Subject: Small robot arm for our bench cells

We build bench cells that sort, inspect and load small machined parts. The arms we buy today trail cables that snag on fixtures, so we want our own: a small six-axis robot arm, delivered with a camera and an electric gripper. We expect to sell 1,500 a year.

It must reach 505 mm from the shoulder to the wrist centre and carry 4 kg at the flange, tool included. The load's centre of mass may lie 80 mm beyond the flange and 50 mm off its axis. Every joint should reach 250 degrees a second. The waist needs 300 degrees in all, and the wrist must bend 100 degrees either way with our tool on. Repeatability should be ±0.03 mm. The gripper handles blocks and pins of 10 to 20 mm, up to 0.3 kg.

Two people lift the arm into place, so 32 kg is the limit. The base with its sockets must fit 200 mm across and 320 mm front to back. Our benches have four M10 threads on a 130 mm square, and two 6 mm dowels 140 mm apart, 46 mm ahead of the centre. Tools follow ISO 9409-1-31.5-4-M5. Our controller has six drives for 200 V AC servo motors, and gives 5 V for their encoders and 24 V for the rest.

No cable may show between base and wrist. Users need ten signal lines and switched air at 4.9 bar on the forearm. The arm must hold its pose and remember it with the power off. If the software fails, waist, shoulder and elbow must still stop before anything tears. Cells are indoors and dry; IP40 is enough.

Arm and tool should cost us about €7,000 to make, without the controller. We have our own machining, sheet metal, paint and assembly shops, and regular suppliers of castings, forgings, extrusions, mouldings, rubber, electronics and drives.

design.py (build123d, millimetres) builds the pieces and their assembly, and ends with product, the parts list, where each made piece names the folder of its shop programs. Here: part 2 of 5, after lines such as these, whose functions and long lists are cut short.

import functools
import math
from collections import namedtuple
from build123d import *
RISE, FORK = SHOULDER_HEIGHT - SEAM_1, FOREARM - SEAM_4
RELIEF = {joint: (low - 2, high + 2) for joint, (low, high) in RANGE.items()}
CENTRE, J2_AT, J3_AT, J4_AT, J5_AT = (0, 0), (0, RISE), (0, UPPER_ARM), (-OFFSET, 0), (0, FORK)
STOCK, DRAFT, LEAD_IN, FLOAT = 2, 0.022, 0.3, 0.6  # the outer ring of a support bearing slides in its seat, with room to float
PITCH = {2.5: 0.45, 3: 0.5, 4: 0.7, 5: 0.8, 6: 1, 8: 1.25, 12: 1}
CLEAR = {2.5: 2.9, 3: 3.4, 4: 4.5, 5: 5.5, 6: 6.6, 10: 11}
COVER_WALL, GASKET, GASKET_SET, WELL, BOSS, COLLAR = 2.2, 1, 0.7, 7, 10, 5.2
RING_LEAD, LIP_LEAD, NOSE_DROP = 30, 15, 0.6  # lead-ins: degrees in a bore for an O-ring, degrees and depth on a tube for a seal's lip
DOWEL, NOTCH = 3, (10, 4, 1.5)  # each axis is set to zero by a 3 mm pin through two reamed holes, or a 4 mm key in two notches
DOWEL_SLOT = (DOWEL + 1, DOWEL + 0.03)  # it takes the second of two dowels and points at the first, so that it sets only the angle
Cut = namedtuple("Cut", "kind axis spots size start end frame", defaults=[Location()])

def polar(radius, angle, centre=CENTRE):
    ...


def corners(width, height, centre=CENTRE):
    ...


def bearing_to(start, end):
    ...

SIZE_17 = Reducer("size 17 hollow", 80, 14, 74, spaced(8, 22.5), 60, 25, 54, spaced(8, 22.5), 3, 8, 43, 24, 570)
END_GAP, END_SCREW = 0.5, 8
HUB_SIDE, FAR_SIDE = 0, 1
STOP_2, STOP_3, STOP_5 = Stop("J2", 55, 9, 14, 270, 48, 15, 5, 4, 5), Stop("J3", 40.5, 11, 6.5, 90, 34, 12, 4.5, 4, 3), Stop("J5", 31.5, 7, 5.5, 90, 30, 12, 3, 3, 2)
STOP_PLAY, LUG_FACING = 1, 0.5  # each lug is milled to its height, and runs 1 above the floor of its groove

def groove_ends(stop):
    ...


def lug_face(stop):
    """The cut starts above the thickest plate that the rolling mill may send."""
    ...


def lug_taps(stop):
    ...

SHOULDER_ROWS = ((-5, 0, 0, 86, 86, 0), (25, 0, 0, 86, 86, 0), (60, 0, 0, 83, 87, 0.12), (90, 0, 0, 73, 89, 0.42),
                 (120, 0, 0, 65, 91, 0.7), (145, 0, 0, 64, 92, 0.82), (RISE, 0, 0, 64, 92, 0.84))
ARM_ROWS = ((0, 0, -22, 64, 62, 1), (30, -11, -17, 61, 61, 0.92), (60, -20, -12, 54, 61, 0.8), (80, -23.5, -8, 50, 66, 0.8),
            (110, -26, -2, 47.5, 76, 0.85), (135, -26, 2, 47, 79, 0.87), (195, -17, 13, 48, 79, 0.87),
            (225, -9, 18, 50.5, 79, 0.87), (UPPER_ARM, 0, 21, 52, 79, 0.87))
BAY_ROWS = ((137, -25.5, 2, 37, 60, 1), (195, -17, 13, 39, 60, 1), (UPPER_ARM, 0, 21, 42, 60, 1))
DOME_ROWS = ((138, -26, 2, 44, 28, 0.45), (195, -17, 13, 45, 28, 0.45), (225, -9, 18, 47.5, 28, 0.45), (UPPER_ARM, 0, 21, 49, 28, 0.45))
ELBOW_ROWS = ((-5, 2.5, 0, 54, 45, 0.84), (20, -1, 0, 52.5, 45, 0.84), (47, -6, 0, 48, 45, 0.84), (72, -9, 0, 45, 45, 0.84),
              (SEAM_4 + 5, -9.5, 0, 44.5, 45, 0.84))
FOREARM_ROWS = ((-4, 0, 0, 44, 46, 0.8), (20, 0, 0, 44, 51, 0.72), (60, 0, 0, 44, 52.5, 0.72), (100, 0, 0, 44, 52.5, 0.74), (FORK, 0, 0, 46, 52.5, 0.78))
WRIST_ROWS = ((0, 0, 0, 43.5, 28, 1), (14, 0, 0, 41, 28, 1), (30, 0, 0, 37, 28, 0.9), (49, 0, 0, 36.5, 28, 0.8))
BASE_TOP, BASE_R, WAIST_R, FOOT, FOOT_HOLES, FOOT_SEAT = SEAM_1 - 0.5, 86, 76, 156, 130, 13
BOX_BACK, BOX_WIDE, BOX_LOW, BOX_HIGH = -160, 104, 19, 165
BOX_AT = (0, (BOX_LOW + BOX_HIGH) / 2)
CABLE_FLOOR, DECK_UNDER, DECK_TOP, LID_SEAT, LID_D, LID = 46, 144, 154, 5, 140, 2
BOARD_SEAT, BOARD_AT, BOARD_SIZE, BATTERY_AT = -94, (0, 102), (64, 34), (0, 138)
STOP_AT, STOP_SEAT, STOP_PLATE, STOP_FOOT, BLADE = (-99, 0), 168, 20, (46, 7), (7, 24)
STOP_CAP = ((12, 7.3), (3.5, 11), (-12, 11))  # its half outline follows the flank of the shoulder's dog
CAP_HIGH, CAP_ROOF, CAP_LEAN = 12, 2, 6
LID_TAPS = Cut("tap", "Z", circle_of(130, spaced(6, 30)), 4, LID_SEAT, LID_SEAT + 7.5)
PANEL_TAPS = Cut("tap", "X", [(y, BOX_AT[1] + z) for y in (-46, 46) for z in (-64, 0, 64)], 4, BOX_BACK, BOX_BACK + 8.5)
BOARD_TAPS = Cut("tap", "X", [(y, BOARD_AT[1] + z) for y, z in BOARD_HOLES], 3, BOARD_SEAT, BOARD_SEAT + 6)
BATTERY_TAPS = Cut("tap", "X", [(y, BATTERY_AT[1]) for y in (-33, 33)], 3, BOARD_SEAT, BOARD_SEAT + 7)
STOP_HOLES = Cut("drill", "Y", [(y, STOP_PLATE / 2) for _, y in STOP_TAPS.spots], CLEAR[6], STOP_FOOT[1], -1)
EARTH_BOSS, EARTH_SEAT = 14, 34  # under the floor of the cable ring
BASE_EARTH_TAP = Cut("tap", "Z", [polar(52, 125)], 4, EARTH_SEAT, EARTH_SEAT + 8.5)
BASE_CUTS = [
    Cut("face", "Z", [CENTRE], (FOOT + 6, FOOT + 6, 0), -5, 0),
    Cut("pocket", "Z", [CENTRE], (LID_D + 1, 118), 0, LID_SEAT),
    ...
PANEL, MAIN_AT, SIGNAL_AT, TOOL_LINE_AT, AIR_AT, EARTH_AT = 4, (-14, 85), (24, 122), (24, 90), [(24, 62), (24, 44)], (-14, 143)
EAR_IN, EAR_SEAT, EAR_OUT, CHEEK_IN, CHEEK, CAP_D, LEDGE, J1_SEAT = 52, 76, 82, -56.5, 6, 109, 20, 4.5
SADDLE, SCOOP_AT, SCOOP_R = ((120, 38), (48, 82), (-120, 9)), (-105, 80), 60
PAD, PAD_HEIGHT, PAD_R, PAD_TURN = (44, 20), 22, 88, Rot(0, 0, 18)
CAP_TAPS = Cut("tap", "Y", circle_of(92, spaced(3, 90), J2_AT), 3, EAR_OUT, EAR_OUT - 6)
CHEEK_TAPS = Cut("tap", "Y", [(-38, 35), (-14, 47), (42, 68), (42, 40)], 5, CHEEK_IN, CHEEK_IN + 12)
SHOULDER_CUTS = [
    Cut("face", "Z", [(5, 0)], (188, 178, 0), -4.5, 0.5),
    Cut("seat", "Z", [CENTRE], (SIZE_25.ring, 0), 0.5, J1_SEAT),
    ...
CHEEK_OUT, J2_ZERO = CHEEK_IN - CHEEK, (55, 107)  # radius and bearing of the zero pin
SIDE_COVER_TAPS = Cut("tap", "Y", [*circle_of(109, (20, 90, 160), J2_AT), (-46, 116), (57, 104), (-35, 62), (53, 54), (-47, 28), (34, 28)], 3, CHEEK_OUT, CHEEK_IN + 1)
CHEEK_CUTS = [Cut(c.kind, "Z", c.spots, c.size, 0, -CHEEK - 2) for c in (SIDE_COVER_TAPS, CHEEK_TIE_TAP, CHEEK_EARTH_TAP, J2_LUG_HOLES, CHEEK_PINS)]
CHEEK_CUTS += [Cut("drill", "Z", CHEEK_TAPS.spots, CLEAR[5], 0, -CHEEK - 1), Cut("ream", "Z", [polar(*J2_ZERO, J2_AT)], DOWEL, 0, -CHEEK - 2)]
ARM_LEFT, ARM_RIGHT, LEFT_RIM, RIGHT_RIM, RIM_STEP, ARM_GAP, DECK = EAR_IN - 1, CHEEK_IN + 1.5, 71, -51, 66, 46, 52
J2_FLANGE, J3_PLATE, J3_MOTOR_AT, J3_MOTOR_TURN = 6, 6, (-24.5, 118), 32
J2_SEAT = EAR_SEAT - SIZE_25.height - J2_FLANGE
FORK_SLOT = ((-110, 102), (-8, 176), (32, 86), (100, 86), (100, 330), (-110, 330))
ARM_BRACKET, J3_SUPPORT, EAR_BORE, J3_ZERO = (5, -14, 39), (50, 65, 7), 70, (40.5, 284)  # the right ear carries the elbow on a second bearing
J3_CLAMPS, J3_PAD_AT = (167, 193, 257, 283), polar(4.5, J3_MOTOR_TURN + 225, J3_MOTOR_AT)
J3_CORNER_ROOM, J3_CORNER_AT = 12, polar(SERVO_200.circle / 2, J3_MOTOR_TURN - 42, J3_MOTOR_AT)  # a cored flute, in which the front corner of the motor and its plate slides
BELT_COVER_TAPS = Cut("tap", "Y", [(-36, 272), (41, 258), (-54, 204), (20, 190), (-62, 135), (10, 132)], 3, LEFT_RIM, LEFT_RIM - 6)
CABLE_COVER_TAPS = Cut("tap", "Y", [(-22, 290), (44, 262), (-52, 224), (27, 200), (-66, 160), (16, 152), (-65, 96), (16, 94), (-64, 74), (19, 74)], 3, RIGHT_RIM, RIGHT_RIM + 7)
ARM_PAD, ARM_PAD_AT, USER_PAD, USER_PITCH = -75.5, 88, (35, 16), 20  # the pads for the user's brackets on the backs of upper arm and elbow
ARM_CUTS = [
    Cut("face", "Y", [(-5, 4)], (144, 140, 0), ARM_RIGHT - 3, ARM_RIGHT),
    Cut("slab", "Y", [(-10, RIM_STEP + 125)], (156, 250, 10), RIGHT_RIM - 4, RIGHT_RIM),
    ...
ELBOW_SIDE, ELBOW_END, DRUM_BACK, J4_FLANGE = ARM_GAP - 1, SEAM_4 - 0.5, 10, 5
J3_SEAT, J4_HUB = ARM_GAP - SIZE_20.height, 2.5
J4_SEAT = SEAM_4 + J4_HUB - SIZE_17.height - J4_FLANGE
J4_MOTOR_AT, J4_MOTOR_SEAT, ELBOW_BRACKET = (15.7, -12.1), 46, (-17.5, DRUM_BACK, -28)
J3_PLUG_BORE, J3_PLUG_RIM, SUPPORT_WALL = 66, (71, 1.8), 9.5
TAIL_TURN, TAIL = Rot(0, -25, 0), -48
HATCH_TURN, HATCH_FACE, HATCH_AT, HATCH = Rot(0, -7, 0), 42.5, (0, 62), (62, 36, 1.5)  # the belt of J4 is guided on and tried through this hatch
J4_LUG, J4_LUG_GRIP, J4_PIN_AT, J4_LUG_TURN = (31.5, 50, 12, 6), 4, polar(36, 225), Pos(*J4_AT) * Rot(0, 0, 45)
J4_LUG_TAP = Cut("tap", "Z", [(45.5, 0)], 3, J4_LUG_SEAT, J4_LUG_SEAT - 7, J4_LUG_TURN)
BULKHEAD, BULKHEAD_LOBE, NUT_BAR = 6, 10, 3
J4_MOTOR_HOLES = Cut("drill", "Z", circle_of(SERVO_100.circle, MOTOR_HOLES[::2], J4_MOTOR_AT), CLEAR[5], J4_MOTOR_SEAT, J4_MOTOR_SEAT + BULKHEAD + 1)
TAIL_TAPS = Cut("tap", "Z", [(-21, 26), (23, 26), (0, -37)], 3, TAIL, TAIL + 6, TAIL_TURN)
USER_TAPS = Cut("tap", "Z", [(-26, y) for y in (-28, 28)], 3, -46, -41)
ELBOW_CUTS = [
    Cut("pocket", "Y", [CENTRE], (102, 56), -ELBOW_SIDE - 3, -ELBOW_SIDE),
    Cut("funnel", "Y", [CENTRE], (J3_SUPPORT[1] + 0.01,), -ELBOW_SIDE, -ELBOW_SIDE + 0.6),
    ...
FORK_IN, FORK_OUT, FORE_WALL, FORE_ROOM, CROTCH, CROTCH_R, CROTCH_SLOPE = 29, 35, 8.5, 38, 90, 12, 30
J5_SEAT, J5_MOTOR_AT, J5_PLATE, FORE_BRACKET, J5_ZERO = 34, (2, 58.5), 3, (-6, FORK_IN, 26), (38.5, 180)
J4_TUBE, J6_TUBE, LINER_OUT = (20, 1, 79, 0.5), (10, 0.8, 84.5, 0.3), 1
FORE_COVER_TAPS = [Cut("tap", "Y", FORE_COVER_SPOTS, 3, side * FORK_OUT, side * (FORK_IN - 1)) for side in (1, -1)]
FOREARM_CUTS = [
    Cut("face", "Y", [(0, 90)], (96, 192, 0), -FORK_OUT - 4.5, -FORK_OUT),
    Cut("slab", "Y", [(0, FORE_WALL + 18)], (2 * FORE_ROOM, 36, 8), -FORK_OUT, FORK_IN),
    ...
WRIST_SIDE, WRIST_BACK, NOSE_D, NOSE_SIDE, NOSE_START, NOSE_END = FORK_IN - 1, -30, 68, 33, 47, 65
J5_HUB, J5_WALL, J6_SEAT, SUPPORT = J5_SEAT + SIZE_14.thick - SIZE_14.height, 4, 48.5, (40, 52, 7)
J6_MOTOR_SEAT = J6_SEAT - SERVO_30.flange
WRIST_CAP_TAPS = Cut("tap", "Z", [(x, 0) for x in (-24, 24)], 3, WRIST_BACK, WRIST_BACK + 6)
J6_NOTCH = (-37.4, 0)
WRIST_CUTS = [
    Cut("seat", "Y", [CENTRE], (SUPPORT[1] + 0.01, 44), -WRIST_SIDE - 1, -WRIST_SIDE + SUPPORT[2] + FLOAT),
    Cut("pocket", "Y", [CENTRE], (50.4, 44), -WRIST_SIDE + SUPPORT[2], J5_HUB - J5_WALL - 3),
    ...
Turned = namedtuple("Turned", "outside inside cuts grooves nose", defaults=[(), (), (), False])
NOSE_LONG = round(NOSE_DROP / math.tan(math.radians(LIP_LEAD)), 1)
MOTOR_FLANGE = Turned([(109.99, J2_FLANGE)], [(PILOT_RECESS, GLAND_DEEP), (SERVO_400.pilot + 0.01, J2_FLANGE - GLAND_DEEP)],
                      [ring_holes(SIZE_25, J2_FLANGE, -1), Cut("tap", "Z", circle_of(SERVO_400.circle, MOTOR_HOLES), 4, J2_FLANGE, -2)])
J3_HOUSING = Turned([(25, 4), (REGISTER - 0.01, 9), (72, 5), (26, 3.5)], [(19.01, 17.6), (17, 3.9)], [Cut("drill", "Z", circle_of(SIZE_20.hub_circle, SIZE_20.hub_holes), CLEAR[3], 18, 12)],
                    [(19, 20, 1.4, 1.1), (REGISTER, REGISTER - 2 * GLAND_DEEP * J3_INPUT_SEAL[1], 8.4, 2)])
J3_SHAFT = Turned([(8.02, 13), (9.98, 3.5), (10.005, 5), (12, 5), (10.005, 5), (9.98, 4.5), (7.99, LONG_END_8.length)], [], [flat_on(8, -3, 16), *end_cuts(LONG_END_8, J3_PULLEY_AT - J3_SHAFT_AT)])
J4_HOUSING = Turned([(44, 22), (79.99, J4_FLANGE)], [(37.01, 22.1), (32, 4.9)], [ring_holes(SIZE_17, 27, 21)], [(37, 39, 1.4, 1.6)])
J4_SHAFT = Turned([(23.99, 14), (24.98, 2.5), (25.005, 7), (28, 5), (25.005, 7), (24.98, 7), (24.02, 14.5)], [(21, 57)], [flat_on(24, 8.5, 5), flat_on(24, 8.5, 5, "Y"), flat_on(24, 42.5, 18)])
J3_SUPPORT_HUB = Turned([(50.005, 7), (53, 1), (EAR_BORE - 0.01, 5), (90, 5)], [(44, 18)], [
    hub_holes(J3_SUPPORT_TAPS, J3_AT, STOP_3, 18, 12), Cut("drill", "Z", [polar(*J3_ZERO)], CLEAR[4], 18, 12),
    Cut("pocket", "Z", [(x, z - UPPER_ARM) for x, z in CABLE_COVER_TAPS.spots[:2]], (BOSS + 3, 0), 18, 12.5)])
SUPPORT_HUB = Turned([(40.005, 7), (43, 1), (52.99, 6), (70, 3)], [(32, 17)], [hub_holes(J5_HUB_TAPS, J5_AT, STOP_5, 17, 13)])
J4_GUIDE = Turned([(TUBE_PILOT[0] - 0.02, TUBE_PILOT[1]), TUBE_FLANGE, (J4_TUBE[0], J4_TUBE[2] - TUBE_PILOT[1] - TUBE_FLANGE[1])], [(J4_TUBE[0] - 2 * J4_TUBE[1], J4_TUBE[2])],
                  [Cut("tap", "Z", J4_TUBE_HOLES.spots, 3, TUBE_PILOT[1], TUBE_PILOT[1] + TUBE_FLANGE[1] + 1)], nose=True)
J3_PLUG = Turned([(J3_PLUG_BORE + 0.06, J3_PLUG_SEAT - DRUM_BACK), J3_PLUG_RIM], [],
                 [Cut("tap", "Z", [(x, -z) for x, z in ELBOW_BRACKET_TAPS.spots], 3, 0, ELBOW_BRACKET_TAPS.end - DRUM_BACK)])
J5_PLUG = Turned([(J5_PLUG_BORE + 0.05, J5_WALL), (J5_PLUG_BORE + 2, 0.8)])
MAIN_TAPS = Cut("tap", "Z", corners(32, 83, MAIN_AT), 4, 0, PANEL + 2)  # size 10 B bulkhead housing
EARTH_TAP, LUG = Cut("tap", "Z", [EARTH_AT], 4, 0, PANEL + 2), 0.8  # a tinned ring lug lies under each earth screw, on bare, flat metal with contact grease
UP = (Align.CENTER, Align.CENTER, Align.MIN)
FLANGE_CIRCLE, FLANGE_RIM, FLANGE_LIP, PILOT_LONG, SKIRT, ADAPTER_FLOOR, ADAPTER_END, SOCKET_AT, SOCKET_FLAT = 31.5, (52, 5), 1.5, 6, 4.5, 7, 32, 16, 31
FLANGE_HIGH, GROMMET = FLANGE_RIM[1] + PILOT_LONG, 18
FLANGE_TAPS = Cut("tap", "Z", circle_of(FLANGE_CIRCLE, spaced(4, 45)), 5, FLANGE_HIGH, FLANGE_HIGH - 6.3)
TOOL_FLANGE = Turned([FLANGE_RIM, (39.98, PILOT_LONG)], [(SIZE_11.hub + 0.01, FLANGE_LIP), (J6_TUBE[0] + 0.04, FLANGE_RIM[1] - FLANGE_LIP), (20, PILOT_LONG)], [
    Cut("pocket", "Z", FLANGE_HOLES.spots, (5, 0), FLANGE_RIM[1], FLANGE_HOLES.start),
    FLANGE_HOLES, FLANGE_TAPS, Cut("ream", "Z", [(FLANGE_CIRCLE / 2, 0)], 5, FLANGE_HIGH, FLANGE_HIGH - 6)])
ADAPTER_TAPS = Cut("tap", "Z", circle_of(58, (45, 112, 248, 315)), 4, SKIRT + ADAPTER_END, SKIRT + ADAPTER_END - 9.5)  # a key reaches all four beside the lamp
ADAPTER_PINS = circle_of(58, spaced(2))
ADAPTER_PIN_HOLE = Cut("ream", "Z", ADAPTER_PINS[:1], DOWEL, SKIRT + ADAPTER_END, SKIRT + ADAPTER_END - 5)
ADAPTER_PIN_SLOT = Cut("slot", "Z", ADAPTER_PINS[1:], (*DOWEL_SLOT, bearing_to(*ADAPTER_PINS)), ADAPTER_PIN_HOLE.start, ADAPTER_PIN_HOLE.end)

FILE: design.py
CONNECTOR_FLANGE = Turned([(68, SKIRT + ADAPTER_END)], [(40, SKIRT), (GROMMET, ADAPTER_FLOOR), (46, ADAPTER_END - ADAPTER_FLOOR)], [
    Cut("drill", "Z", FLANGE_TAPS.spots, CLEAR[5], SKIRT, SKIRT + ADAPTER_FLOOR + 1),
    Cut("ream", "Z", [(FLANGE_CIRCLE / 2, 0)], 5, SKIRT, SKIRT + ADAPTER_FLOOR + 1),
    Cut("slab", "Z", [J6_NOTCH], NOTCH, 0, 2),
    ADAPTER_TAPS, ADAPTER_PIN_HOLE, ADAPTER_PIN_SLOT,
    *[Cut("slab", "Y", [(0, SKIRT + SOCKET_AT)], (44, 22, 5), side * 35, side * SOCKET_FLAT) for side in (1, -1)],
    *[Cut("tap", "Y", [(0, SKIRT + SOCKET_AT)], 12, side * SOCKET_FLAT, side * 19) for side in (1, -1)]])

# ---------------------------------------------------------------- camera, lamp and gripper
TOOL_PLATE, GRIPPER, JAW, JAW_OPEN, PINION_R, FINGER, FINGER_ROOT = 6, (26, 46, 64), (10, 6, 16), 11, 3, (12, 10, 77), 6
CAMERA, CAMERA_AT, CAMERA_TOP, LAMP, LAMP_TOP, POST = (30, 30, 60), (-45, -4), 40, (56, 56, 33), 122, 8
CAMERA_PLUGS = [((-7, -8), 10, 34), ((-1, 6), 14, 36)]  # place, diameter, height
PLUG_BEND, PLUG_DROP, POST_TAB = 17, 22, (52, 21)
GRIPPER_TOP, GRIPPER_PIN_DEEP = ADAPTER_END + TOOL_PLATE, 5
POST_FACE = CAMERA_AT[1] + CAMERA[1] / 2
POST_SPOTS = [(CAMERA_AT[0] + x, POST_FACE + POST / 2) for x in (-8, 6)]
GRIPPER_SPOTS, CAMERA_SCREWS, JAW_SCREWS = [(0, -15), (0, 15)], [(0, 14), (0, 31), (0, 44)], (5, 12)
POST_PINS, GRIPPER_PINS = [(CAMERA_AT[0] + x, POST_FACE + POST / 2) for x in (-2, 11.5)], [(8, -15), (-8, 15)]  # dowels keep the camera's calibration
POST_CUTS = [Cut("tap", "Z", POST_SPOTS, 4, GRIPPER_TOP, GRIPPER_TOP + 10), Cut("tap", "Z", POST_SPOTS, 4, LAMP_TOP, LAMP_TOP - 10),
             Cut("drill", "Y", [(CAMERA_AT[0] + x, CAMERA_TOP + z) for x, z in CAMERA_SCREWS], CLEAR[5], POST_FACE + POST, POST_FACE - 1),
             Cut("ream", "Z", POST_PINS, DOWEL, GRIPPER_TOP, GRIPPER_TOP + 5)]
FINGER_CUTS = [Cut("slab", "Y", [(0, JAW[2] - 11)], (26, 20.4, 4), -FINGER[1] - 1, -FINGER_ROOT), Cut("drill", "Y", [(0, z - 1) for z in JAW_SCREWS], CLEAR[3], -FINGER_ROOT, 1),  # they grip 6 to 26
               Cut("vee", "Y", [(0, FINGER[2] / 2 + 8)], (FINGER[2] - 4, 90), -FINGER[1], 1.7 - FINGER[1]),  # 120 degree grooves seat round work, along and across
               Cut("vee", "Y", [(0, FINGER[2] - 8)], (FINGER[0] + 12, 0), -FINGER[1], 1.7 - FINGER[1])]
TOOL_PINS = Cut("ream", "Z", ADAPTER_PINS + GRIPPER_PINS[:1] + POST_PINS, DOWEL - 0.02, TOOL_PLATE, -1)
# The gripper's second dowel is driven into its own 3 H7 hole (m6); the slot for it is blind, and keeps it captive
GRIPPER_PIN_SLOT = Cut("slot", "Z", GRIPPER_PINS[1:], (*DOWEL_SLOT, bearing_to(*GRIPPER_PINS)), TOOL_PLATE, TOOL_PLATE - 4)
TOOL_PLATE_CUTS = [Cut("drill", "Z", ADAPTER_TAPS.spots + GRIPPER_SPOTS + POST_SPOTS, CLEAR[4], TOOL_PLATE, -1), TOOL_PINS, GRIPPER_PIN_SLOT]


# ================================================================ modelling helpers
def point(axis, spot, level):
    u, v = spot
    return Vector({"X": (level, u, v), "Y": (u, level, v), "Z": (u, v, level)}[axis])


def seat(axis, spot, level, way=1, turn=0):
    """The place of a piece whose z runs along the axis (way = -1: against it)."""
    return Plane(point(axis, spot, level), point(axis, polar(1, turn), 0), point(axis, CENTRE, way)).location


def rod(axis, spot, diameter, start, end, taper_to=None):
    plane = Plane(seat(axis, spot, start, end - start, 40))
    if taper_to:
        return Solid.make_cone(diameter / 2, taper_to / 2, abs(end - start), plane)
    return Solid.make_cylinder(diameter / 2, abs(end - start), plane)


def outline(points, radii):
    """A flat face through the points, each corner rounded by its radius."""
    face = Face(Wire.make_polygon(points))
    for corner, radius in zip(points, radii):
        if radius:
            face = face.fillet_2d(radius, [face.vertices().sort_by_distance(corner)[0]])
    return face


def prism(axis, spots, start, end):
    """Spots are (u, v) or (u, v, corner radius)."""
    face = outline([point(axis, s[:2], start) for s in spots], [sum(s[2:]) for s in spots])
    return Solid.extrude(face, point(axis, CENTRE, end - start))


def slab(axis, spot, size, start, end):
    return prism(axis, [(*c, size[2]) for c in corners(size[0], size[1], spot)], start, end)


def layer(axis, start, end):
    return slab(axis, CENTRE, (900, 900, 0), start, end)


def spun(profile):
    """A body of revolution about z; the profile's points are (r, z) or (r, z, corner radius)."""
    face = outline([Vector(*polar(p[0], 40), p[1]) for p in profile], [sum(p[2:]) for p in profile])
    return Solid.revolve(face, 360, Axis.Z)


def oval(place, size, flare, height):
    """An oval pad whose top lies at the place, and which widens by the flare toward its root."""
    return Solid.make_loft([place * Wire([Edge.make_ellipse(size[0] / 2 + f, size[1] / 2 + f, Plane.XY.offset(z))]) for f, z in ((flare, -height), (0, 0))])


def beyond(level, way, half_width):
    """What lies past an end face along z, with the face's machining stock and its draft from the parting."""
    ridge = level + way * (STOCK + DRAFT * half_width)
    eaves = ridge - way * DRAFT * 120
    return prism("X", [(-120, eaves), (0, ridge), (120, eaves), (120, level + way * 30), (-120, level + way * 30)], -120, 120)


def quarters(z, x, tilt, deep, wide, full):
    """The four curves of a link's section, which lean in from the parting at y = 0."""
    a, b, c = 0.331 + 0.5 * full ** 2, 0.866 + 0.134 * full, 0.631 + 0.369 * full
    poles = [(1, 0), (1, a), (b, c), (c, b), (a, 1), (0, 1)]
    lean, place = DRAFT * wide * min(4 * full, 1), Pos(x, 0, z) * Rot(0, tilt, 0)
    return [Edge.make_bezier(*[(place * Pos(sx * u * (deep - lean * v), sy * v * wide)).position for u, v in poles[::sx * sy]])
            for sx, sy in ((1, 1), (-1, 1), (-1, -1), (1, -1))]


def evened(rows, count=17):
    """Rows at even steps, on curves through the given ones that never overshoot them."""
    steps = [b[0] - a[0] for a, b in zip(rows, rows[1:])]
    rates = [[(v - u) / h for u, v in zip(a, b)] for a, b, h in zip(rows, rows[1:], steps)]
    inner = [[2 * p * q / (p + q) if p * q > 0 else 0 for p, q in zip(a, b)] for a, b in zip(rates, rates[1:])]
    slopes = [rates[0][:3] + [0, 0, 0], *inner, rates[-1][:3] + [0, 0, 0]]
    for i in range(count):
        s, k = i * sum(steps) / (count - 1), 0
        while k < len(steps) - 1 and s > steps[k]:
            s, k = s - steps[k], k + 1
        t, h = s / steps[k], steps[k]
        yield [(1 + 2 * t) * (1 - t) ** 2 * a + t * (1 - t) ** 2 * h * p + t * t * (3 - 2 * t) * b + t * t * (t - 1) * h * q
               for a, b, p, q in zip(rows[k], rows[k + 1], slopes[k], slopes[k + 1])]


@functools.cache
def limb(rows, start, end, wall=0):
    """A link's smooth body, or with a wall the room in it; each end is "flat" or a "barrel" about y."""
    cuts = [quarters(z, x, tilt, deep - wall, wide - wall, full) for z, x, tilt, deep, wide, full in evened(rows)]
    faces = [f for f in Solid.make_loft([Wire(c) for c in cuts]).faces() if f.geom_type != GeomType.PLANE]
    for row, cut, how, way in ((rows[0], cuts[0], start, 1), (rows[-1], cuts[-1], end, -1)):
        pivot = Axis((row[1], 0, row[0]), (0, way, 0))
        faces += [Face.revolve(e, 180, pivot) for e in (cut[0], cut[3])] if how == "barrel" else [Face(Wire(cut))]
    return Solid(Shell(faces))


shoulder_skin = functools.partial(limb, SHOULDER_ROWS, "flat", "barrel")
arm_skin = functools.partial(limb, ARM_ROWS, "barrel", "barrel")
elbow_skin = functools.partial(limb, ELBOW_ROWS, "barrel", "flat")
forearm_skin = functools.partial(limb, FOREARM_ROWS, "flat", "barrel")
wrist_skin = functools.partial(limb, WRIST_ROWS, "barrel", "flat")


def pilot_hole(cut):
    """Diameter and depth of the drill that goes first."""
    depth = abs(cut.end - cut.start)
    if cut.kind == "tap":
        return cut.size - PITCH[cut.size], depth + 2 * PITCH[cut.size]
    return (cut.size - 0.2, depth + 1) if cut.kind == "ream" else (cut.size, depth)


def chips(cut, spot):
    """What one cut takes away at one of its spots."""
    way, depth = math.copysign(1, cut.end - cut.start), abs(cut.end - cut.start)
    if cut.kind in ("face", "slab"):
        return slab(cut.axis, spot, cut.size, cut.start, cut.end)
    if cut.kind in ("pocket", "backface", "backseat"):
        return rod(cut.axis, spot, cut.size[0], cut.start, cut.end)
    if cut.kind == "groove":
        radius, width, first, last = cut.size
        at = lambda r, a, side=0: point(cut.axis, polar(side * width / 2, a + 90, polar(r, a, spot)), cut.start)
        flanks = [Edge.make_three_point_arc(at(r, first), at(r, (first + last) / 2), at(r, last)) for r in (radius - width / 2, radius + width / 2)]
        ends = [Edge.make_three_point_arc(at(radius - width / 2, a), at(radius, a, side), at(radius + width / 2, a)) for a, side in ((first, -1), (last, 1))]
        return Solid.extrude(Face(Wire([flanks[0], ends[1], flanks[1], ends[0]])), point(cut.axis, CENTRE, way * depth))
    if cut.kind == "slot":
        length, width, turn = cut.size
        at = lambda end, angle: point(cut.axis, polar(width / 2, turn + end + angle, polar((length - width) / 2, turn + end, spot)), cut.start)
        ends = [Edge.make_three_point_arc(*[at(end, angle) for angle in (-90, 0, 90)]) for end in (0, 180)]
        flanks = [Edge.make_line(at(end, 90), at(end + 180, -90)) for end in (0, 180)]
        return Solid.extrude(Face(Wire([ends[0], flanks[0], ends[1], flanks[1]])), point(cut.axis, CENTRE, way * depth))
    if cut.kind == "vee":
        (length, turn), half = cut.size, depth * math.tan(math.radians(60))
        first = polar(-length / 2, turn, spot)
        section = [point(cut.axis, polar(side * half, turn + 90, first), cut.start) for side in (-1, 1)] + [point(cut.axis, first, cut.end)]
        return Solid.extrude(outline(section, ()), point(cut.axis, polar(length, turn), 0))
    if cut.kind == "seat":
        r = cut.size[0] / 2
        profile = [(r + LEAD_IN, 0), (r, LEAD_IN), (r, depth), (0, depth)]
    elif cut.kind == "funnel":
        r, slope = cut.size[0] / 2, math.tan(math.radians(RING_LEAD))
        profile = [(r + slope * depth, 0), (r - slope, depth + 1), (0, depth + 1)]
    else:
        drill, deep = pilot_hole(cut)
        profile = [(cut.size / 2, 0), (cut.size / 2, depth)] + [(drill / 2, depth), (drill / 2, deep)] * (cut.kind != "drill") + [(0, deep + 0.18 * drill)]
    return seat(cut.axis, spot, cut.start, way) * spun([(0, 0), *profile])


def machine(cuts):
    """Takes the cuts out of the part that is being built: faces and bores one by one, then all holes."""
    holes = [c for c in cuts if c.kind in ("drill", "ream", "tap")]
    for group in [[c] for c in cuts if c not in holes] + [holes] * bool(holes):
        add([c.frame * chips(c, s) for c in group for s in c.spots], mode=Mode.SUBTRACT)


def cast_and_machined(pattern, cores, cuts):
    with BuildPart() as link:
        add(pattern)
        for core in cores:
            add(core, mode=Mode.SUBTRACT)
        machine(cuts)
    return link.part


# ================================================================ the six castings, parted at y = 0: each is its outer form, less its sand cores and its cuts
def base_drum(wall=0):
    side = Edge.make_three_point_arc((WAIST_R - 1 - wall, 0, 10), (83.5 - wall, 0, 100), (BASE_R - wall, 0, BASE_TOP + 6))
    face = Face(Wire([side, *Wire.make_polygon([side @ 1, (0, 0, BASE_TOP + 6), (0, 0, 10), side @ 0], close=False).edges()]))
    return Rot(0, 0, 180) * Solid.revolve(face, 360, Axis.Z)


@functools.cache
def base_pattern():
    half, box, fall, tip, pad = FOOT / 2, BOX_WIDE / 2, DRAFT * BOX_WIDE / 2, STOP_AT[0] - STOP_PLATE / 2 - 2, STOP_FOOT[0] / 2 + 2
    with BuildPart() as pattern:
        add(spun([(0, -5), (115, -5), (115, 15), (76.5, 17, 6), (75.5, 30), (0, 30)]))
        add(prism("Z", [(half + 1, 0), (half - 1, half, 10), (1 - half, half, 10), (-half - 1, 0), (1 - half, -half, 10), (half - 1, -half, 10)], -6, 31), mode=Mode.INTERSECT)
        add(base_drum())
        add(prism("X", [(0, BOX_HIGH + fall), (-box, BOX_HIGH, 8), (-box, BOX_LOW, 8), (0, BOX_LOW - fall), (box, BOX_LOW, 8), (box, BOX_HIGH, 8)], BOX_BACK - 4, -40)
            & prism("Z", [(BOX_BACK - STOCK - fall, 0), (BOX_BACK - STOCK + fall, 2 * box), (0, 2 * box), (0, -2 * box), (BOX_BACK - STOCK + fall, -2 * box)], 0, BASE_TOP))
        add(prism("Z", [(-79, -pad - 1), (tip + 0.6, -pad, 3), (tip, 0), (tip + 0.6, pad, 3), (-79, pad + 1)], BOX_HIGH - 2, STOP_SEAT + 5) - beyond(STOP_SEAT, 1, pad))
        add([beyond(0, -1, half), beyond(BASE_TOP, 1, BASE_R)], mode=Mode.SUBTRACT)
    return pattern.part


def base_cores():
    """The motor's well, the ring in which the cable loop rolls, and the connector box"""
    well = spun([(0, -25), (60, -25), (60, 13), (69, 13, 3), (72, CABLE_FLOOR - 6, 3), (44.5, CABLE_FLOOR - 6, 4),
                 (44.5, DECK_UNDER - STOCK, 2), (23, DECK_UNDER - STOCK), (23, BASE_TOP), (0, BASE_TOP)])
    well -= rod("Z", BASE_EARTH_TAP.spots[0], EARTH_BOSS, EARTH_SEAT - STOCK, CABLE_FLOOR - 1, EARTH_BOSS + 0.6)
    pedestal = spun([(0, 0), (90, 0), (90, CABLE_FLOOR), (50.5, CABLE_FLOOR, 3), (50.5, DECK_TOP + 3 + STOCK), (40, DECK_TOP + 3 + STOCK), (39, DECK_TOP + STOCK), (0, DECK_TOP + STOCK)])
    box = slab("X", BOX_AT, (BOX_WIDE - 11, BOX_HIGH - BOX_LOW - 10, 5), BOX_BACK + 10, -50) - base_drum()
    box -= [rod("X", spot, 9, BOARD_SEAT, -70) for spot in BOARD_TAPS.spots + BATTERY_TAPS.spots]
    mouth = slab("X", BOX_AT, (BOX_WIDE - 23, BOX_HIGH - BOX_LOW - 20, 6), BOX_BACK - 25, BOX_BACK + 12)
    window = slab("X", (0, 52), (72, 52, 8), -100, -58)
    return [well, base_drum(6) - pedestal, box, mouth, window]


def make_base():
    return cast_and_machined(base_pattern(), base_cores(), BASE_CUTS)


def saddle(grow=0):
    """The room between the shoulder's ears."""
    front, ridge, back = [(x, z - 1.1 * grow) for x, z in SADDLE]
    room = prism("Y", [front, (*ridge, 30 - grow), back, (back[0], 300), (front[0], 300)], CHEEK_IN - 4 - grow, EAR_IN + grow)
    return room.fillet(16 + grow, [e for e in room.edges() if abs(e.center().Y) > 50 and e.center().Z < 90])


def scoops(grow=0):
    """The waist at the shoulder's back, into which the upper arm folds."""
    radius = SCOOP_R + grow
    return seat("Y", SCOOP_AT, 0) * spun([(0, -100), (radius + 4, -100), (radius - 4, 0), (radius + 4, 100), (0, 100)])


def flare(grow=0):
    """What the left ear of the shoulder needs round J2."""
    return seat("Y", CENTRE, ARM_LEFT + grow) * spun([(0, STOCK), (63.5, STOCK), (66, -0.5), (70, -0.5, 5), (115, 36), (0, 36)])


def arm_sweep(grow):
    return [Pos(0, 0, RISE) * Rot(0, a, 0) * (arm_skin(-grow) & layer("Z", 22, 170)) - Pos(0, 0, RISE) * flare(grow) - rod("Y", J2_AT, 138, -99, 99) for a in RELIEF["J2"]]


def above_ledge(lift):
    return prism("X", [(-40, LEDGE + lift + 0.5), (-100, LEDGE + lift - 1.5), (-100, 300), (-40, 300)], -120, 120)


def right_pad(grow=0):
    return oval(seat("Y", (0, PAD_HEIGHT), -PAD_R - STOCK, -1), (PAD[0] + 2 * grow, PAD[1] + 2 * grow), 0.5, 10)


@functools.cache
def shoulder_pattern():
    with BuildPart() as pattern:
        add(shoulder_skin())
        add(above_ledge(0) & layer("Y", -101, CHEEK_IN - STOCK), mode=Mode.SUBTRACT)
        add([scoops(), rod("Y", J2_AT, CAP_D - 5, EAR_OUT + STOCK, 99, CAP_D - 3)], mode=Mode.SUBTRACT)
        add([right_pad(), oval(PAD_TURN * seat("Y", (0, PAD_HEIGHT), PAD_R + STOCK), PAD, 4, 9)])
        add(Solid.make_loft([Wire.make_polygon([(80, -half - 4, z), (x - 0.5, -half, z), (x, 0, z), (x - 0.5, half, z), (80, half + 4, z)])
                             for z, x, half in ((-5, 96, 5), (4, 96, 5), (30, 84.5, 8))], ruled=True))  # the dog that meets the stop of J1
        add(beyond(0.5, -1, BASE_R), mode=Mode.SUBTRACT)
    return pattern.part


def shoulder_cores():
    floor = spun([(0, -9), (99, -9), (99, 9), (60, 9), (56, 17), (46, 17), (42, 10), (0, 10)])
    room = shoulder_skin(6) - floor - saddle(6) - rod("Y", J2_AT, 126, -99, 99)
    room -= [layer("Y", -99, CHEEK_IN - 3) & layer("Z", 75, 300), prism("Y", [(x, z - 10) for x, z in SADDLE] + [(-120, 300), (120, 300)], 30, 99)]
    room -= [rod("Y", spot, 12, CHEEK_IN - STOCK, CHEEK_IN + 17) for spot in CHEEK_TAPS.spots]
    room -= prism("Y", [(38, 5), (46, 5), (46, 85), (38, 85)], CHEEK_IN - STOCK, CHEEK_IN + 8)
    ear = seat("Y", J2_AT, 0) * spun([(0, 40), (56.5, 40), (56.5, EAR_SEAT - 7, 2), (40.5, EAR_SEAT - 7), (40.5, EAR_SEAT - STOCK), (0, EAR_SEAT - STOCK)])
    neck = slab("Z", (12, 69), (44, 13, 6), 35, 125) - rod("Y", J2_AT, 124, EAR_SEAT - 7.5, 99)
    behind_pad = slab("Y", (0, LEDGE + 6.5), (50, 16, 0), -PAD_R + 7.5, CHEEK_IN - 3)
    return [saddle(), *arm_sweep(2), room, ear, neck, behind_pad, slab("Z", (4, -69), (32, 18, 8), -20, 16)]


def make_shoulder():
    return cast_and_machined(shoulder_pattern(), shoulder_cores(), SHOULDER_CUTS)


@functools.cache
def upper_arm_pattern():
    right = [(ARM_RIGHT - STOCK, -99), (ARM_RIGHT - STOCK, RIM_STEP - 2), (RIGHT_RIM - STOCK, RIM_STEP + 2), (RIGHT_RIM - STOCK, 330), (-99, 330), (-99, -99)]
    with BuildPart() as pattern:
        add([arm_skin(), oval(seat("X", (0, ARM_PAD_AT), ARM_PAD - STOCK, -1), USER_PAD, 2, 7)])
        add([layer("Y", LEFT_RIM + STOCK, 99), prism("X", right, -120, 120)], mode=Mode.SUBTRACT)
        add(flare(), mode=Mode.SUBTRACT)
    return pattern.part


def belt_bay():
    return Pos(0, LEFT_RIM, 0) * limb(BAY_ROWS, "barrel", "barrel")


def upper_arm_cores():
    fork = prism("Y", [(*s, 14 * (k == 1)) for k, s in enumerate(FORK_SLOT)], -ARM_GAP, ARM_GAP + 1) - rod("Y", J3_AT, EAR_BORE - 2, ARM_GAP - STOCK, 60)
    web = prism("Y", [(x - 2, z - 7, 10 * (k == 1)) for k, (x, z) in enumerate(FORK_SLOT)], -99, 99)
    between = [(ARM_RIGHT + 6.7, -99), (ARM_RIGHT + 6.7, RIM_STEP - 4), (1 - ARM_GAP, RIM_STEP), (1 - ARM_GAP, 330), (ARM_GAP + 1, 330), (ARM_GAP + 1, -99)]
    flute = rod("Y", J3_CORNER_AT, J3_CORNER_ROOM, 1 - ARM_GAP, ARM_GAP + 1)
    room = (arm_skin(5.6) & prism("X", between, -120, 120)) - web + flute - rod("Y", CENTRE, 124, J2_SEAT - 10, 99) - rod("Y", J3_PAD_AT, 68, ARM_GAP - STOCK, 99)
    room -= slab("Y", (ARM_BRACKET[0] - 44, ARM_BRACKET[2] + 2), (92, 16, 3), ARM_BRACKET[1] - STOCK, ARM_BRACKET[1] + 6)
    room -= rod("Y", CENTRE, 122, ARM_RIGHT + STOP_2.depth + 3, -99)  # the ring for the stop groove
    barrel = seat("Y", CENTRE, 0) * spun([(0, -80), (59, -80), (59, ARM_RIGHT - STOCK - 0.5), (48.5, ARM_RIGHT - STOCK - 0.5), (48.5, -36), (30, -36), (30, 20), (44, 20), (44, J2_SEAT + STOCK), (53, J2_SEAT + STOCK), (53, 80), (0, 80)])
    barrel += chips(Cut("groove", "Y", [], (STOP_2.radius, STOP_2.width - 2 * STOCK, *groove_ends(STOP_2)), -70, ARM_RIGHT + STOP_2.depth - STOCK), CENTRE)
    bay = (belt_bay() & layer("Y", DECK + STOCK, 95)) - [rod("Y", spot, 9, DECK, 99) for spot in BELT_COVER_TAPS.spots]
    return [fork, room, barrel, bay, rod("Y", J3_MOTOR_AT, 80, -80, -40) - web, rod("Y", J3_MOTOR_AT, 36, 30, 60), rod("Y", J3_AT, EAR_BORE - 2 * STOCK, -80, 0), rod("Y", J3_AT, 46, 0, 60)]


def make_upper_arm():
    return cast_and_machined(upper_arm_pattern(), upper_arm_cores(), ARM_CUTS)


@functools.cache
def elbow_housing_pattern():
    with BuildPart() as pattern:
        add(elbow_skin())
        add([rod("Y", CENTRE, 98, side * 25, side * (ELBOW_SIDE + STOCK), 97) for side in (1, -1)])
        add(oval(seat("X", (0, 39), -56.5, -1), USER_PAD, 1.5, 5))
        add([beyond(ELBOW_END, 1, ELBOW_SIDE), TAIL_TURN * beyond(TAIL, -1, ELBOW_SIDE)], mode=Mode.SUBTRACT)
    return pattern.part


def elbow_housing_cores():
    levels, (x, y) = (J4_MOTOR_SEAT - STOCK, J4_MOTOR_SEAT + BULKHEAD), J4_MOTOR_HOLES.spots[1]
    lobe = slab("Z", (x, y - BULKHEAD_LOBE), (BULKHEAD_LOBE, 3 * BULKHEAD_LOBE, 4), *levels)  # from the side wall round the motor's inner screw
    bulkhead = slab("Z", (J4_MOTOR_AT[0] + 21, 0), (80, 120, 0), *levels) + lobe - rod("Z", J4_MOTOR_AT, 34, 0, 99)
    room = (elbow_skin(4.5) & layer("Z", -99, J4_SEAT - 10)) - rod("Y", CENTRE, 102, DRUM_BACK + 0.5, 99) - bulkhead
    room -= [rod("Y", CENTRE, 102, -ELBOW_SIDE + SUPPORT_WALL, -99), HATCH_TURN * slab("X", HATCH_AT, (HATCH[0] + 8, HATCH[1], 0), HATCH_FACE - 5, 70)]
    hatch = slab("X", (0, J4_MOTOR_SEAT + BULKHEAD + 14), (42, 28, 5), 24, 62)
    room -= [TAIL_TURN * layer("Z", TAIL + 7, -99), rod("Z", USER_TAPS.spots[0], 9, -60, USER_TAPS.end + 3)]
    neck = Pos(*J4_AT) * spun([(0, 70), (33, 70), (33, J4_SEAT + STOCK), (38, J4_SEAT + STOCK), (38, 145), (0, 145)])
    return [room, neck, hatch, rod("Z", J4_AT, J4_TUBE[0] + 5, J4_MOTOR_SEAT - 2.5, J4_MOTOR_SEAT + 10), rod("Y", CENTRE, 86, J3_SEAT + STOCK, 70), rod("Y", CENTRE, 60, -70, -20), slab("Z", J4_MOTOR_AT, (44, 45, 10), -80, J4_MOTOR_SEAT - STOCK)]


def make_elbow_housing():
    return cast_and_machined(elbow_housing_pattern(), elbow_housing_cores(), ELBOW_CUTS)


def crotch(drop=0):
    low = CROTCH - drop - 60 * math.tan(math.radians(CROTCH_SLOPE))
    return [(-60, low), (0, CROTCH - drop, CROTCH_R), (60, low), (60, 220), (-60, 220)]

@functools.cache
def forearm_pattern():
    with BuildPart() as pattern:
        add(forearm_skin())
        add(layer("Y", -FORK_OUT - 3.5, FORK_OUT + 3.5), mode=Mode.INTERSECT)
        add(beyond(0.5, -1, FORK_OUT), mode=Mode.SUBTRACT)
    return pattern.part


def forearm_cores():
    room = slab("Y", (0, FORE_WALL + STOCK + 45), (2 * (FORE_ROOM - 1.5), 90, 8), -60, FORK_IN - STOCK) - prism("Y", crotch(5.5), -70, 70)
    return [prism("Y", crotch(), -FORK_IN, FORK_IN), room, slab("Z", CENTRE, (60, 2 * FORK_IN, 6), 30, 99),
            slab("Y", J5_MOTOR_AT, (41, 42, 5), 0, 60), rod("Y", J5_AT, 49, -60, 60),
            *[Pos(0, 0, FORK) * Rot(0, a, 0) * (rod("Z", CENTRE, NOSE_D + 1.2, NOSE_START - 1, 90) & layer("Y", -NOSE_SIDE - 0.8, NOSE_SIDE + 0.8)) for a in RELIEF["J5"]]]  # room for the wrist's nose


def make_forearm():
    return cast_and_machined(forearm_pattern(), forearm_cores(), FOREARM_CUTS)


@functools.cache
def wrist_housing_pattern():
    with BuildPart() as pattern:
        add(wrist_skin() - beyond(NOSE_START + 0.3 - STOCK, 1, WRIST_SIDE))
        add(spun([(0, NOSE_START - 1.5), (NOSE_D / 2, NOSE_START), (NOSE_D / 2, NOSE_END + 5), (0, NOSE_END + 5)]) & layer("Y", -NOSE_SIDE, NOSE_SIDE))  # its flats pass the fork
        add([beyond(NOSE_END, 1, NOSE_D / 2), beyond(WRIST_BACK, -1, WRIST_SIDE), rod("Y", CENTRE, 45, J5_HUB + STOCK, 35, 46)], mode=Mode.SUBTRACT)
    return pattern.part


def wrist_housing_cores():
    room = wrist_skin(4.5) & slab("Y", (0, 5.5), (99, 57, 0), -19, J5_HUB - J5_WALL - STOCK)
    nose = spun([(0, -55), (19, -55), (19, -20), (15, -20), (15, 20), (19, 20), (19, J6_MOTOR_SEAT - 9), (17, J6_MOTOR_SEAT - 9), (17, J6_MOTOR_SEAT + STOCK), (23, J6_MOTOR_SEAT + STOCK), (23, J6_SEAT + STOCK), (29, J6_SEAT + STOCK), (29, 90), (0, 90)])
    return [room, nose, rod("Y", CENTRE, 46, -50, -10)]


def make_wrist_housing():
    return cast_and_machined(wrist_housing_pattern(), wrist_housing_cores(), WRIST_CUTS)


# ================================================================ moulded covers, each with its rim on z = 0
def rim(taps, gap=GASKET_SET):
    way = math.copysign(1, taps.start - taps.end)
    return taps.frame * seat(taps.axis, CENTRE, taps.start + way * gap, way)


def moulding(outer, room, taps, gap=GASKET_SET):
    """A cover's outside, less the wells of its screws, and its hollow, less their bosses. Each screw clamps a collar that passes the gasket."""
    own, floor = rim(taps, gap).inverse(), 3 - GASKET_SET
    spots = [tuple((own * taps.frame * Pos(point(taps.axis, s, taps.start))).position)[:2] for s in taps.spots]
    wells = [Pos(*s) * spun([(0, -1), (CLEAR[3] / 2, -1), (CLEAR[3] / 2, floor), (WELL / 2, floor), (WELL / 2 + 0.8, 40), (0, 40)]) for s in spots]
    collars = [rod("Z", s, COLLAR, -gap, 0.5, COLLAR + 0.1) for s in spots if gap]
    return (own * outer & layer("Z", 0, 60)) + collars - wells, (own * room & layer("Z", -0.3, 60)) - [rod("Z", s, BOSS, -1, 40, BOSS + 1.6) for s in spots]


def cover(outside, hollow):
    with BuildPart() as shell:
        add(outside)
        add(hollow, mode=Mode.SUBTRACT)
    return shell.part


@functools.cache
def shoulder_cap_bodies():
    outer, room = [shoulder_skin(w) & rod("Y", J2_AT, CAP_D - 2 * w, EAR_OUT - 1, 99, CAP_D - 2 * w - 0.5) for w in (0, COVER_WALL)]
    return moulding(outer, room, CAP_TAPS)


@functools.cache
def shoulder_cover_bodies():
    notch = oval(seat("Y", (0, PAD_HEIGHT), -70), (PAD[0] + 2, PAD[1] + 2), 0.5, 25)
    outer, room = [((shoulder_skin(w) & above_ledge(0.8)) - scoops(w)) - notch for w in (0, COVER_WALL)]
    return moulding(outer, room, SIDE_COVER_TAPS, 0)


@functools.cache
def belt_cover_bodies():
    crown, land = (arm_skin() - flare()) & layer("Y", LEFT_RIM + GASKET_SET, 99), Vector(0, 1, 0)
    outer = Pos(land) * crown + Solid.extrude(crown.faces().filter_by(Plane.XZ)[0], land)
    return moulding(outer, Pos(land) * (arm_skin(COVER_WALL) - flare(-3)), BELT_COVER_TAPS)


@functools.cache
def cable_cover_bodies():
    level = RIGHT_RIM - GASKET_SET
    edge = (arm_skin() & slab("Y", (0, RIM_STEP + 150.5), (300, 300, 0), level, -99)).faces().filter_by(Plane.XZ)[0]
    dome, room = [Pos(0, level + 1, 0) * limb(DOME_ROWS, "barrel", "barrel", w) for w in (0, COVER_WALL)]
    return moulding(dome + Solid.extrude(edge, (0, GASKET_SET - 3, 0)), room, CABLE_COVER_TAPS)


@functools.cache
def elbow_cap_bodies():
    return moulding(elbow_skin(), elbow_skin(COVER_WALL), TAIL_TAPS)


@functools.cache
def forearm_cover_bodies():
    outer, room = [forearm_skin(w) - prism("X", [(30, w + 0.4), (60, w + 1.2), (60, -9), (30, -9)], -60, 60) for w in (0, COVER_WALL)]
    return moulding(outer, room, FORE_COVER_TAPS[0])


@functools.cache
def wrist_cap_bodies():
    return moulding(wrist_skin(), wrist_skin(COVER_WALL), WRIST_CAP_TAPS)


def make_shoulder_cap():
    return cover(*shoulder_cap_bodies())


def make_shoulder_cover():
    return cover(*shoulder_cover_bodies())


def make_belt_cover():
    return cover(*belt_cover_bodies())


def make_cable_cover():
    return cover(*cable_cover_bodies())


def make_elbow_cap():
    return cover(*elbow_cap_bodies())


def make_forearm_cover():
    return cover(*forearm_cover_bodies())


def make_wrist_cap():
    return cover(*wrist_cap_bodies())


def rim_face(shell):
    return shell.faces().filter_by(Plane.XY).filter_by_position(Axis.Z, -0.01, 0.01).sort_by(SortBy.AREA)[-1]


def gasket(shell):
    """Closed-cell foam with the outline of its cover's rim; the collars stop its squeeze at 30%"""
    with BuildPart() as sheet:
        extrude(rim_face(shell), GASKET, dir=(0, 0, 1))
    return sheet.part


def make_shoulder_gasket():
    return gasket(make_shoulder_cap())


def make_belt_cover_gasket():
    return gasket(make_belt_cover())


def make_cable_cover_gasket():
    return gasket(make_cable_cover())


def make_elbow_gasket():
    return gasket(make_elbow_cap())


def make_forearm_gasket():
    return gasket(make_forearm_cover())


def make_wrist_gasket():
    return gasket(make_wrist_cap())


# ================================================================ turned pieces
def stepped(steps, way, edge=LEAD_IN):
    """Points (r, z) along steps, with a chamfer on every edge that stands out; way is 1 outside and -1 in a bore."""
    points, z = [], 0
    for k, (d, length) in enumerate(steps):
        before, after = [not 0 <= n < len(steps) or way * (d - steps[n][0]) > 1 for n in (k - 1, k + 1)]
        points += [(d / 2 - way * edge, z), (d / 2, z + edge)] if before else [(d / 2, z)]
        z += length
        points += [(d / 2, z - edge), (d / 2 - way * edge, z)] if after else [(d / 2, z)]
    return points


def outer_profile(piece):
    *points, (r, z), tip = stepped(piece.outside, 1)
    return [*points, (r, tip[1] - NOSE_LONG), (r - NOSE_DROP, tip[1])] if piece.nose else [*points, (r, z), tip]


def inner_profile(piece):
    return stepped(piece.inside, -1, 0.1 if piece.nose else LEAD_IN)


def turned(piece):
    outside = outer_profile(piece)
    with BuildPart() as part:
        with BuildSketch(Plane.XZ):
            Polygon(*outside, *reversed(inner_profile(piece) or [(0, 0), (0, outside[-1][1])]), align=None)
            for mouth, floor, start, width in piece.grooves:
                with Locations((mouth / 2, start + width / 2)):
                    Rectangle(abs(floor - mouth), width, mode=Mode.SUBTRACT)
        revolve(axis=Axis.Z)
        machine(piece.cuts)
    return part.part


def make_j2_motor_flange():
    return turned(MOTOR_FLANGE)


def make_j3_input_housing():
    return turned(J3_HOUSING)


def make_j3_input_shaft():
    return turned(J3_SHAFT)


def make_j4_input_housing():
    return turned(J4_HOUSING)


def make_j4_input_shaft():
    return turned(J4_SHAFT)


def make_j3_support_hub():
    return turned(J3_SUPPORT_HUB)


def make_support_hub():
    return turned(SUPPORT_HUB)


def make_j3_wall_plug():
    return turned(J3_PLUG)


def make_j5_wall_plug():
    return turned(J5_PLUG)


def make_tool_flange():
    return turned(TOOL_FLANGE)


def make_connector_flange():
    return turned(CONNECTOR_FLANGE)


def ring(outside, bore, height):
    with BuildPart() as part:
        Cylinder(outside / 2, height, align=UP)
        Hole(bore / 2)
    return part.part


def make_j4_guide_tube():
    return turned(J4_GUIDE)


def make_j6_guide_tube():
    diameter, wall, length, _ = J6_TUBE
    r = diameter / 2
    with BuildPart() as tube:
        with BuildSketch(Plane.XZ):
            Polygon((r - wall, 0), (r, 0), (r, length - NOSE_LONG), (r - NOSE_DROP, length), (r - wall, length), align=None)
        revolve(axis=Axis.Z)
    return tube.part


def make_liner(diameter, wall, length, lining):
    """Pressed in; its ends are flared over the tube's edges once that has passed its seal. They are drawn straight"""
    bore = diameter - 2 * wall
    return ring(bore + 0.1, bore - 2 * lining, length + 2 * LINER_OUT)


# ================================================================ stops
def make_j1_stop():
    (foot, sole), (blade, high) = STOP_FOOT, BLADE
    half = [(foot / 2, 0), (foot / 2, sole), (blade / 2, sole, 3), (blade / 2, high)]
    with BuildPart() as stop:
        add(prism("Z", half + [(-x, *rest) for x, *rest in reversed(half)], 0, STOP_PLATE))
        machine([STOP_HOLES])
    return stop.part


def j1_buffer_bodies():
    foot = outline([Vector(x, side * y) for side in (1, -1) for x, y in STOP_CAP[::side]], ())
    top = outline([Vector(x - math.copysign(0.3, x), side * (y - CAP_HIGH * math.tan(math.radians(CAP_LEAN))), CAP_HIGH) for side in (1, -1) for x, y in STOP_CAP[::side]], ())
    socket = [Wire.make_polygon([(*c, z) for c in corners(STOP_PLATE + play, BLADE[0] + play)]) for z, play in ((-0.3, 0.3), (CAP_HIGH - CAP_ROOF, 0.05))]
    return Solid.make_loft([foot.outer_wire(), top.outer_wire()], ruled=True), Solid.make_loft(socket, ruled=True)


def make_j1_buffer():
    return cover(*j1_buffer_bodies())


def make_j4_stop_lug():
    start, end, width, high = J4_LUG
    with BuildPart() as lug:
        add(prism("Z", [(start, -width / 2), (end, -width / 2, 3.5), (end, width / 2, 3.5), (start, width / 2)], 0, high))
        machine([Cut("pocket", "Z", J4_LUG_TAP.spots, (6.5, 0), high, J4_LUG_GRIP), Cut("drill", "Z", J4_LUG_TAP.spots, CLEAR[3], high, -1)])
    return lug.part


def stop_lug(stop):
    with BuildPart() as lug:
        with BuildSketch(Plane.XZ.rotated((0, 0, -stop.sweep / 2))), Locations((stop.radius, stop.plate / 2)):
            Rectangle(stop.width - STOP_PLAY, stop.plate)
        revolve(axis=Axis.Z, revolution_arc=stop.sweep)
        machine([lug_face(stop), lug_taps(stop)])
    return lug.part


def buffer(stop):
    """Its round back lies in the end of the groove; beside it there is room to bulge."""
    with BuildPart() as pad:
        with BuildSketch():
            Circle(stop.width / 2)
            Rectangle(stop.nose, stop.width, align=(Align.MIN, Align.CENTER))
            with Locations((stop.nose, 0)):
                Rectangle(3 * stop.width, stop.width - STOP_PLAY, align=(Align.MAX, Align.CENTER), mode=Mode.INTERSECT)
        extrude(amount=stop.depth, taper=1)
    return pad.part


def make_j2_stop_lug():
    return stop_lug(STOP_2)


def make_j3_stop_lug():
    return stop_lug(STOP_3)


def make_j5_stop_lug():
    return stop_lug(STOP_5)


def make_j2_buffer():
    return buffer(STOP_2)


def make_j3_buffer():
    return buffer(STOP_3)


def make_j5_buffer():
    return buffer(STOP_5)


# ================================================================ pulleys and belts
def tip_diameter(stage, pulley):
    return round(pulley.teeth * stage.pitch / math.pi - 2 * stage.cord, 2)


def keyed_bore(end, start, stop):
    return [rod("Z", CENTRE, end.d, start, stop), slab("Z", (end.d / 2 - end.sunk + end.key / 2 + 0.2, 0), (end.key, end.key, 0), start, stop)]


def make_pulley(stage, pulley):
    """A stock GT pulley with a keyed bore. That on the thin hollow shaft of J4 has two set screws in its hub."""
    tip, (hub, start), gap = tip_diameter(stage, pulley) / 2, pulley.hub, 0.38 * stage.pitch
    length = start + pulley.face
    with BuildPart() as wheel:
        add([rod("Z", CENTRE, hub, 0, start), rod("Z", CENTRE, 2 * tip, start, length)])
        with BuildSketch(Plane.XY.offset(start)), PolarLocations(tip, pulley.teeth):
            SlotOverall(2 * gap, 1.5 * gap)
        extrude(amount=pulley.face, mode=Mode.SUBTRACT)
        if pulley.flange:
            levels = {HUB_SIDE: start, FAR_SIDE: length - pulley.flange}
            add([rod("Z", CENTRE, 2 * tip + 1.3 * stage.pitch, levels[side], levels[side] + pulley.flange) for side in pulley.sides])
        if end := pulley.end:
            add([*keyed_bore(end, 0, length), rod("Z", CENTRE, end.washer[1] + 1, end.length + END_GAP, length + 1)], mode=Mode.SUBTRACT)
        else:
            add([rod("Z", CENTRE, SIZE_17.bore, 0, length), *[rod(axis, (0, start / 2), 3, 0, hub) for axis in "XY"]], mode=Mode.SUBTRACT)
    return wheel.part


def make_belt(stage, span):
    """The large pulley lies at the origin, the motor's on +x. Only the belt's back is drawn, without its teeth"""
    with BuildPart() as belt:
        with BuildSketch():
            for grow, mode in ((0.4 * stage.pitch, Mode.ADD), (0, Mode.SUBTRACT)):
                large, small = [tip_diameter(stage, pulley) / 2 + grow for pulley in (stage.large, stage.small)]
                leave = math.degrees(math.acos((large - small) / span))
                with BuildLine():
                    a = ThreePointArc(polar(large, leave), (-large, 0), polar(large, -leave))
                    b = ThreePointArc(polar(small, -leave, (span, 0)), (span + small, 0), polar(small, leave, (span, 0)))
                    Line(a @ 1, b @ 0)
                    Line(b @ 1, a @ 0)
                make_face(mode=mode)
        extrude(amount=stage.width / 2, both=True)
    return belt.part


# ================================================================ sheet and plate
def make_cheek():
    face = ((shoulder_skin() - scoops()) & slab("Y", (0, LEDGE + 151.5), (300, 300, 0), CHEEK_OUT, -99)).faces().filter_by(Plane.XZ)[0]
    with BuildPart() as cheek:
        extrude(rim(SIDE_COVER_TAPS, 0).inverse() * face, CHEEK, dir=(0, 0, -1))
        with Locations(J2_AT):
            Hole(50)
        machine(CHEEK_CUTS)
    return cheek.part


def make_bottom_plate():
    with BuildPart() as plate:
        Cylinder(LID_D / 2, LID, align=UP)
        with Locations(*LID_TAPS.spots):
            Hole(CLEAR[4] / 2)
    return plate.part


def make_connector_plate():
    with BuildPart() as plate:
        with BuildSketch():
            with Locations(BOX_AT):
                RectangleRounded(BOX_WIDE, BOX_HIGH - BOX_LOW, 8)
            with Locations(MAIN_AT):
                RectangleRounded(35, 65, 3, mode=Mode.SUBTRACT)
        extrude(amount=PANEL)
        for spots, diameter in ((PANEL_TAPS.spots, CLEAR[4]), ([SIGNAL_AT, TOOL_LINE_AT], 20.4), (AIR_AT, 12.4)):
            with Locations(*[(*s, PANEL) for s in spots]):
                Hole(diameter / 2)
        machine([MAIN_TAPS, EARTH_TAP])
    return plate.part
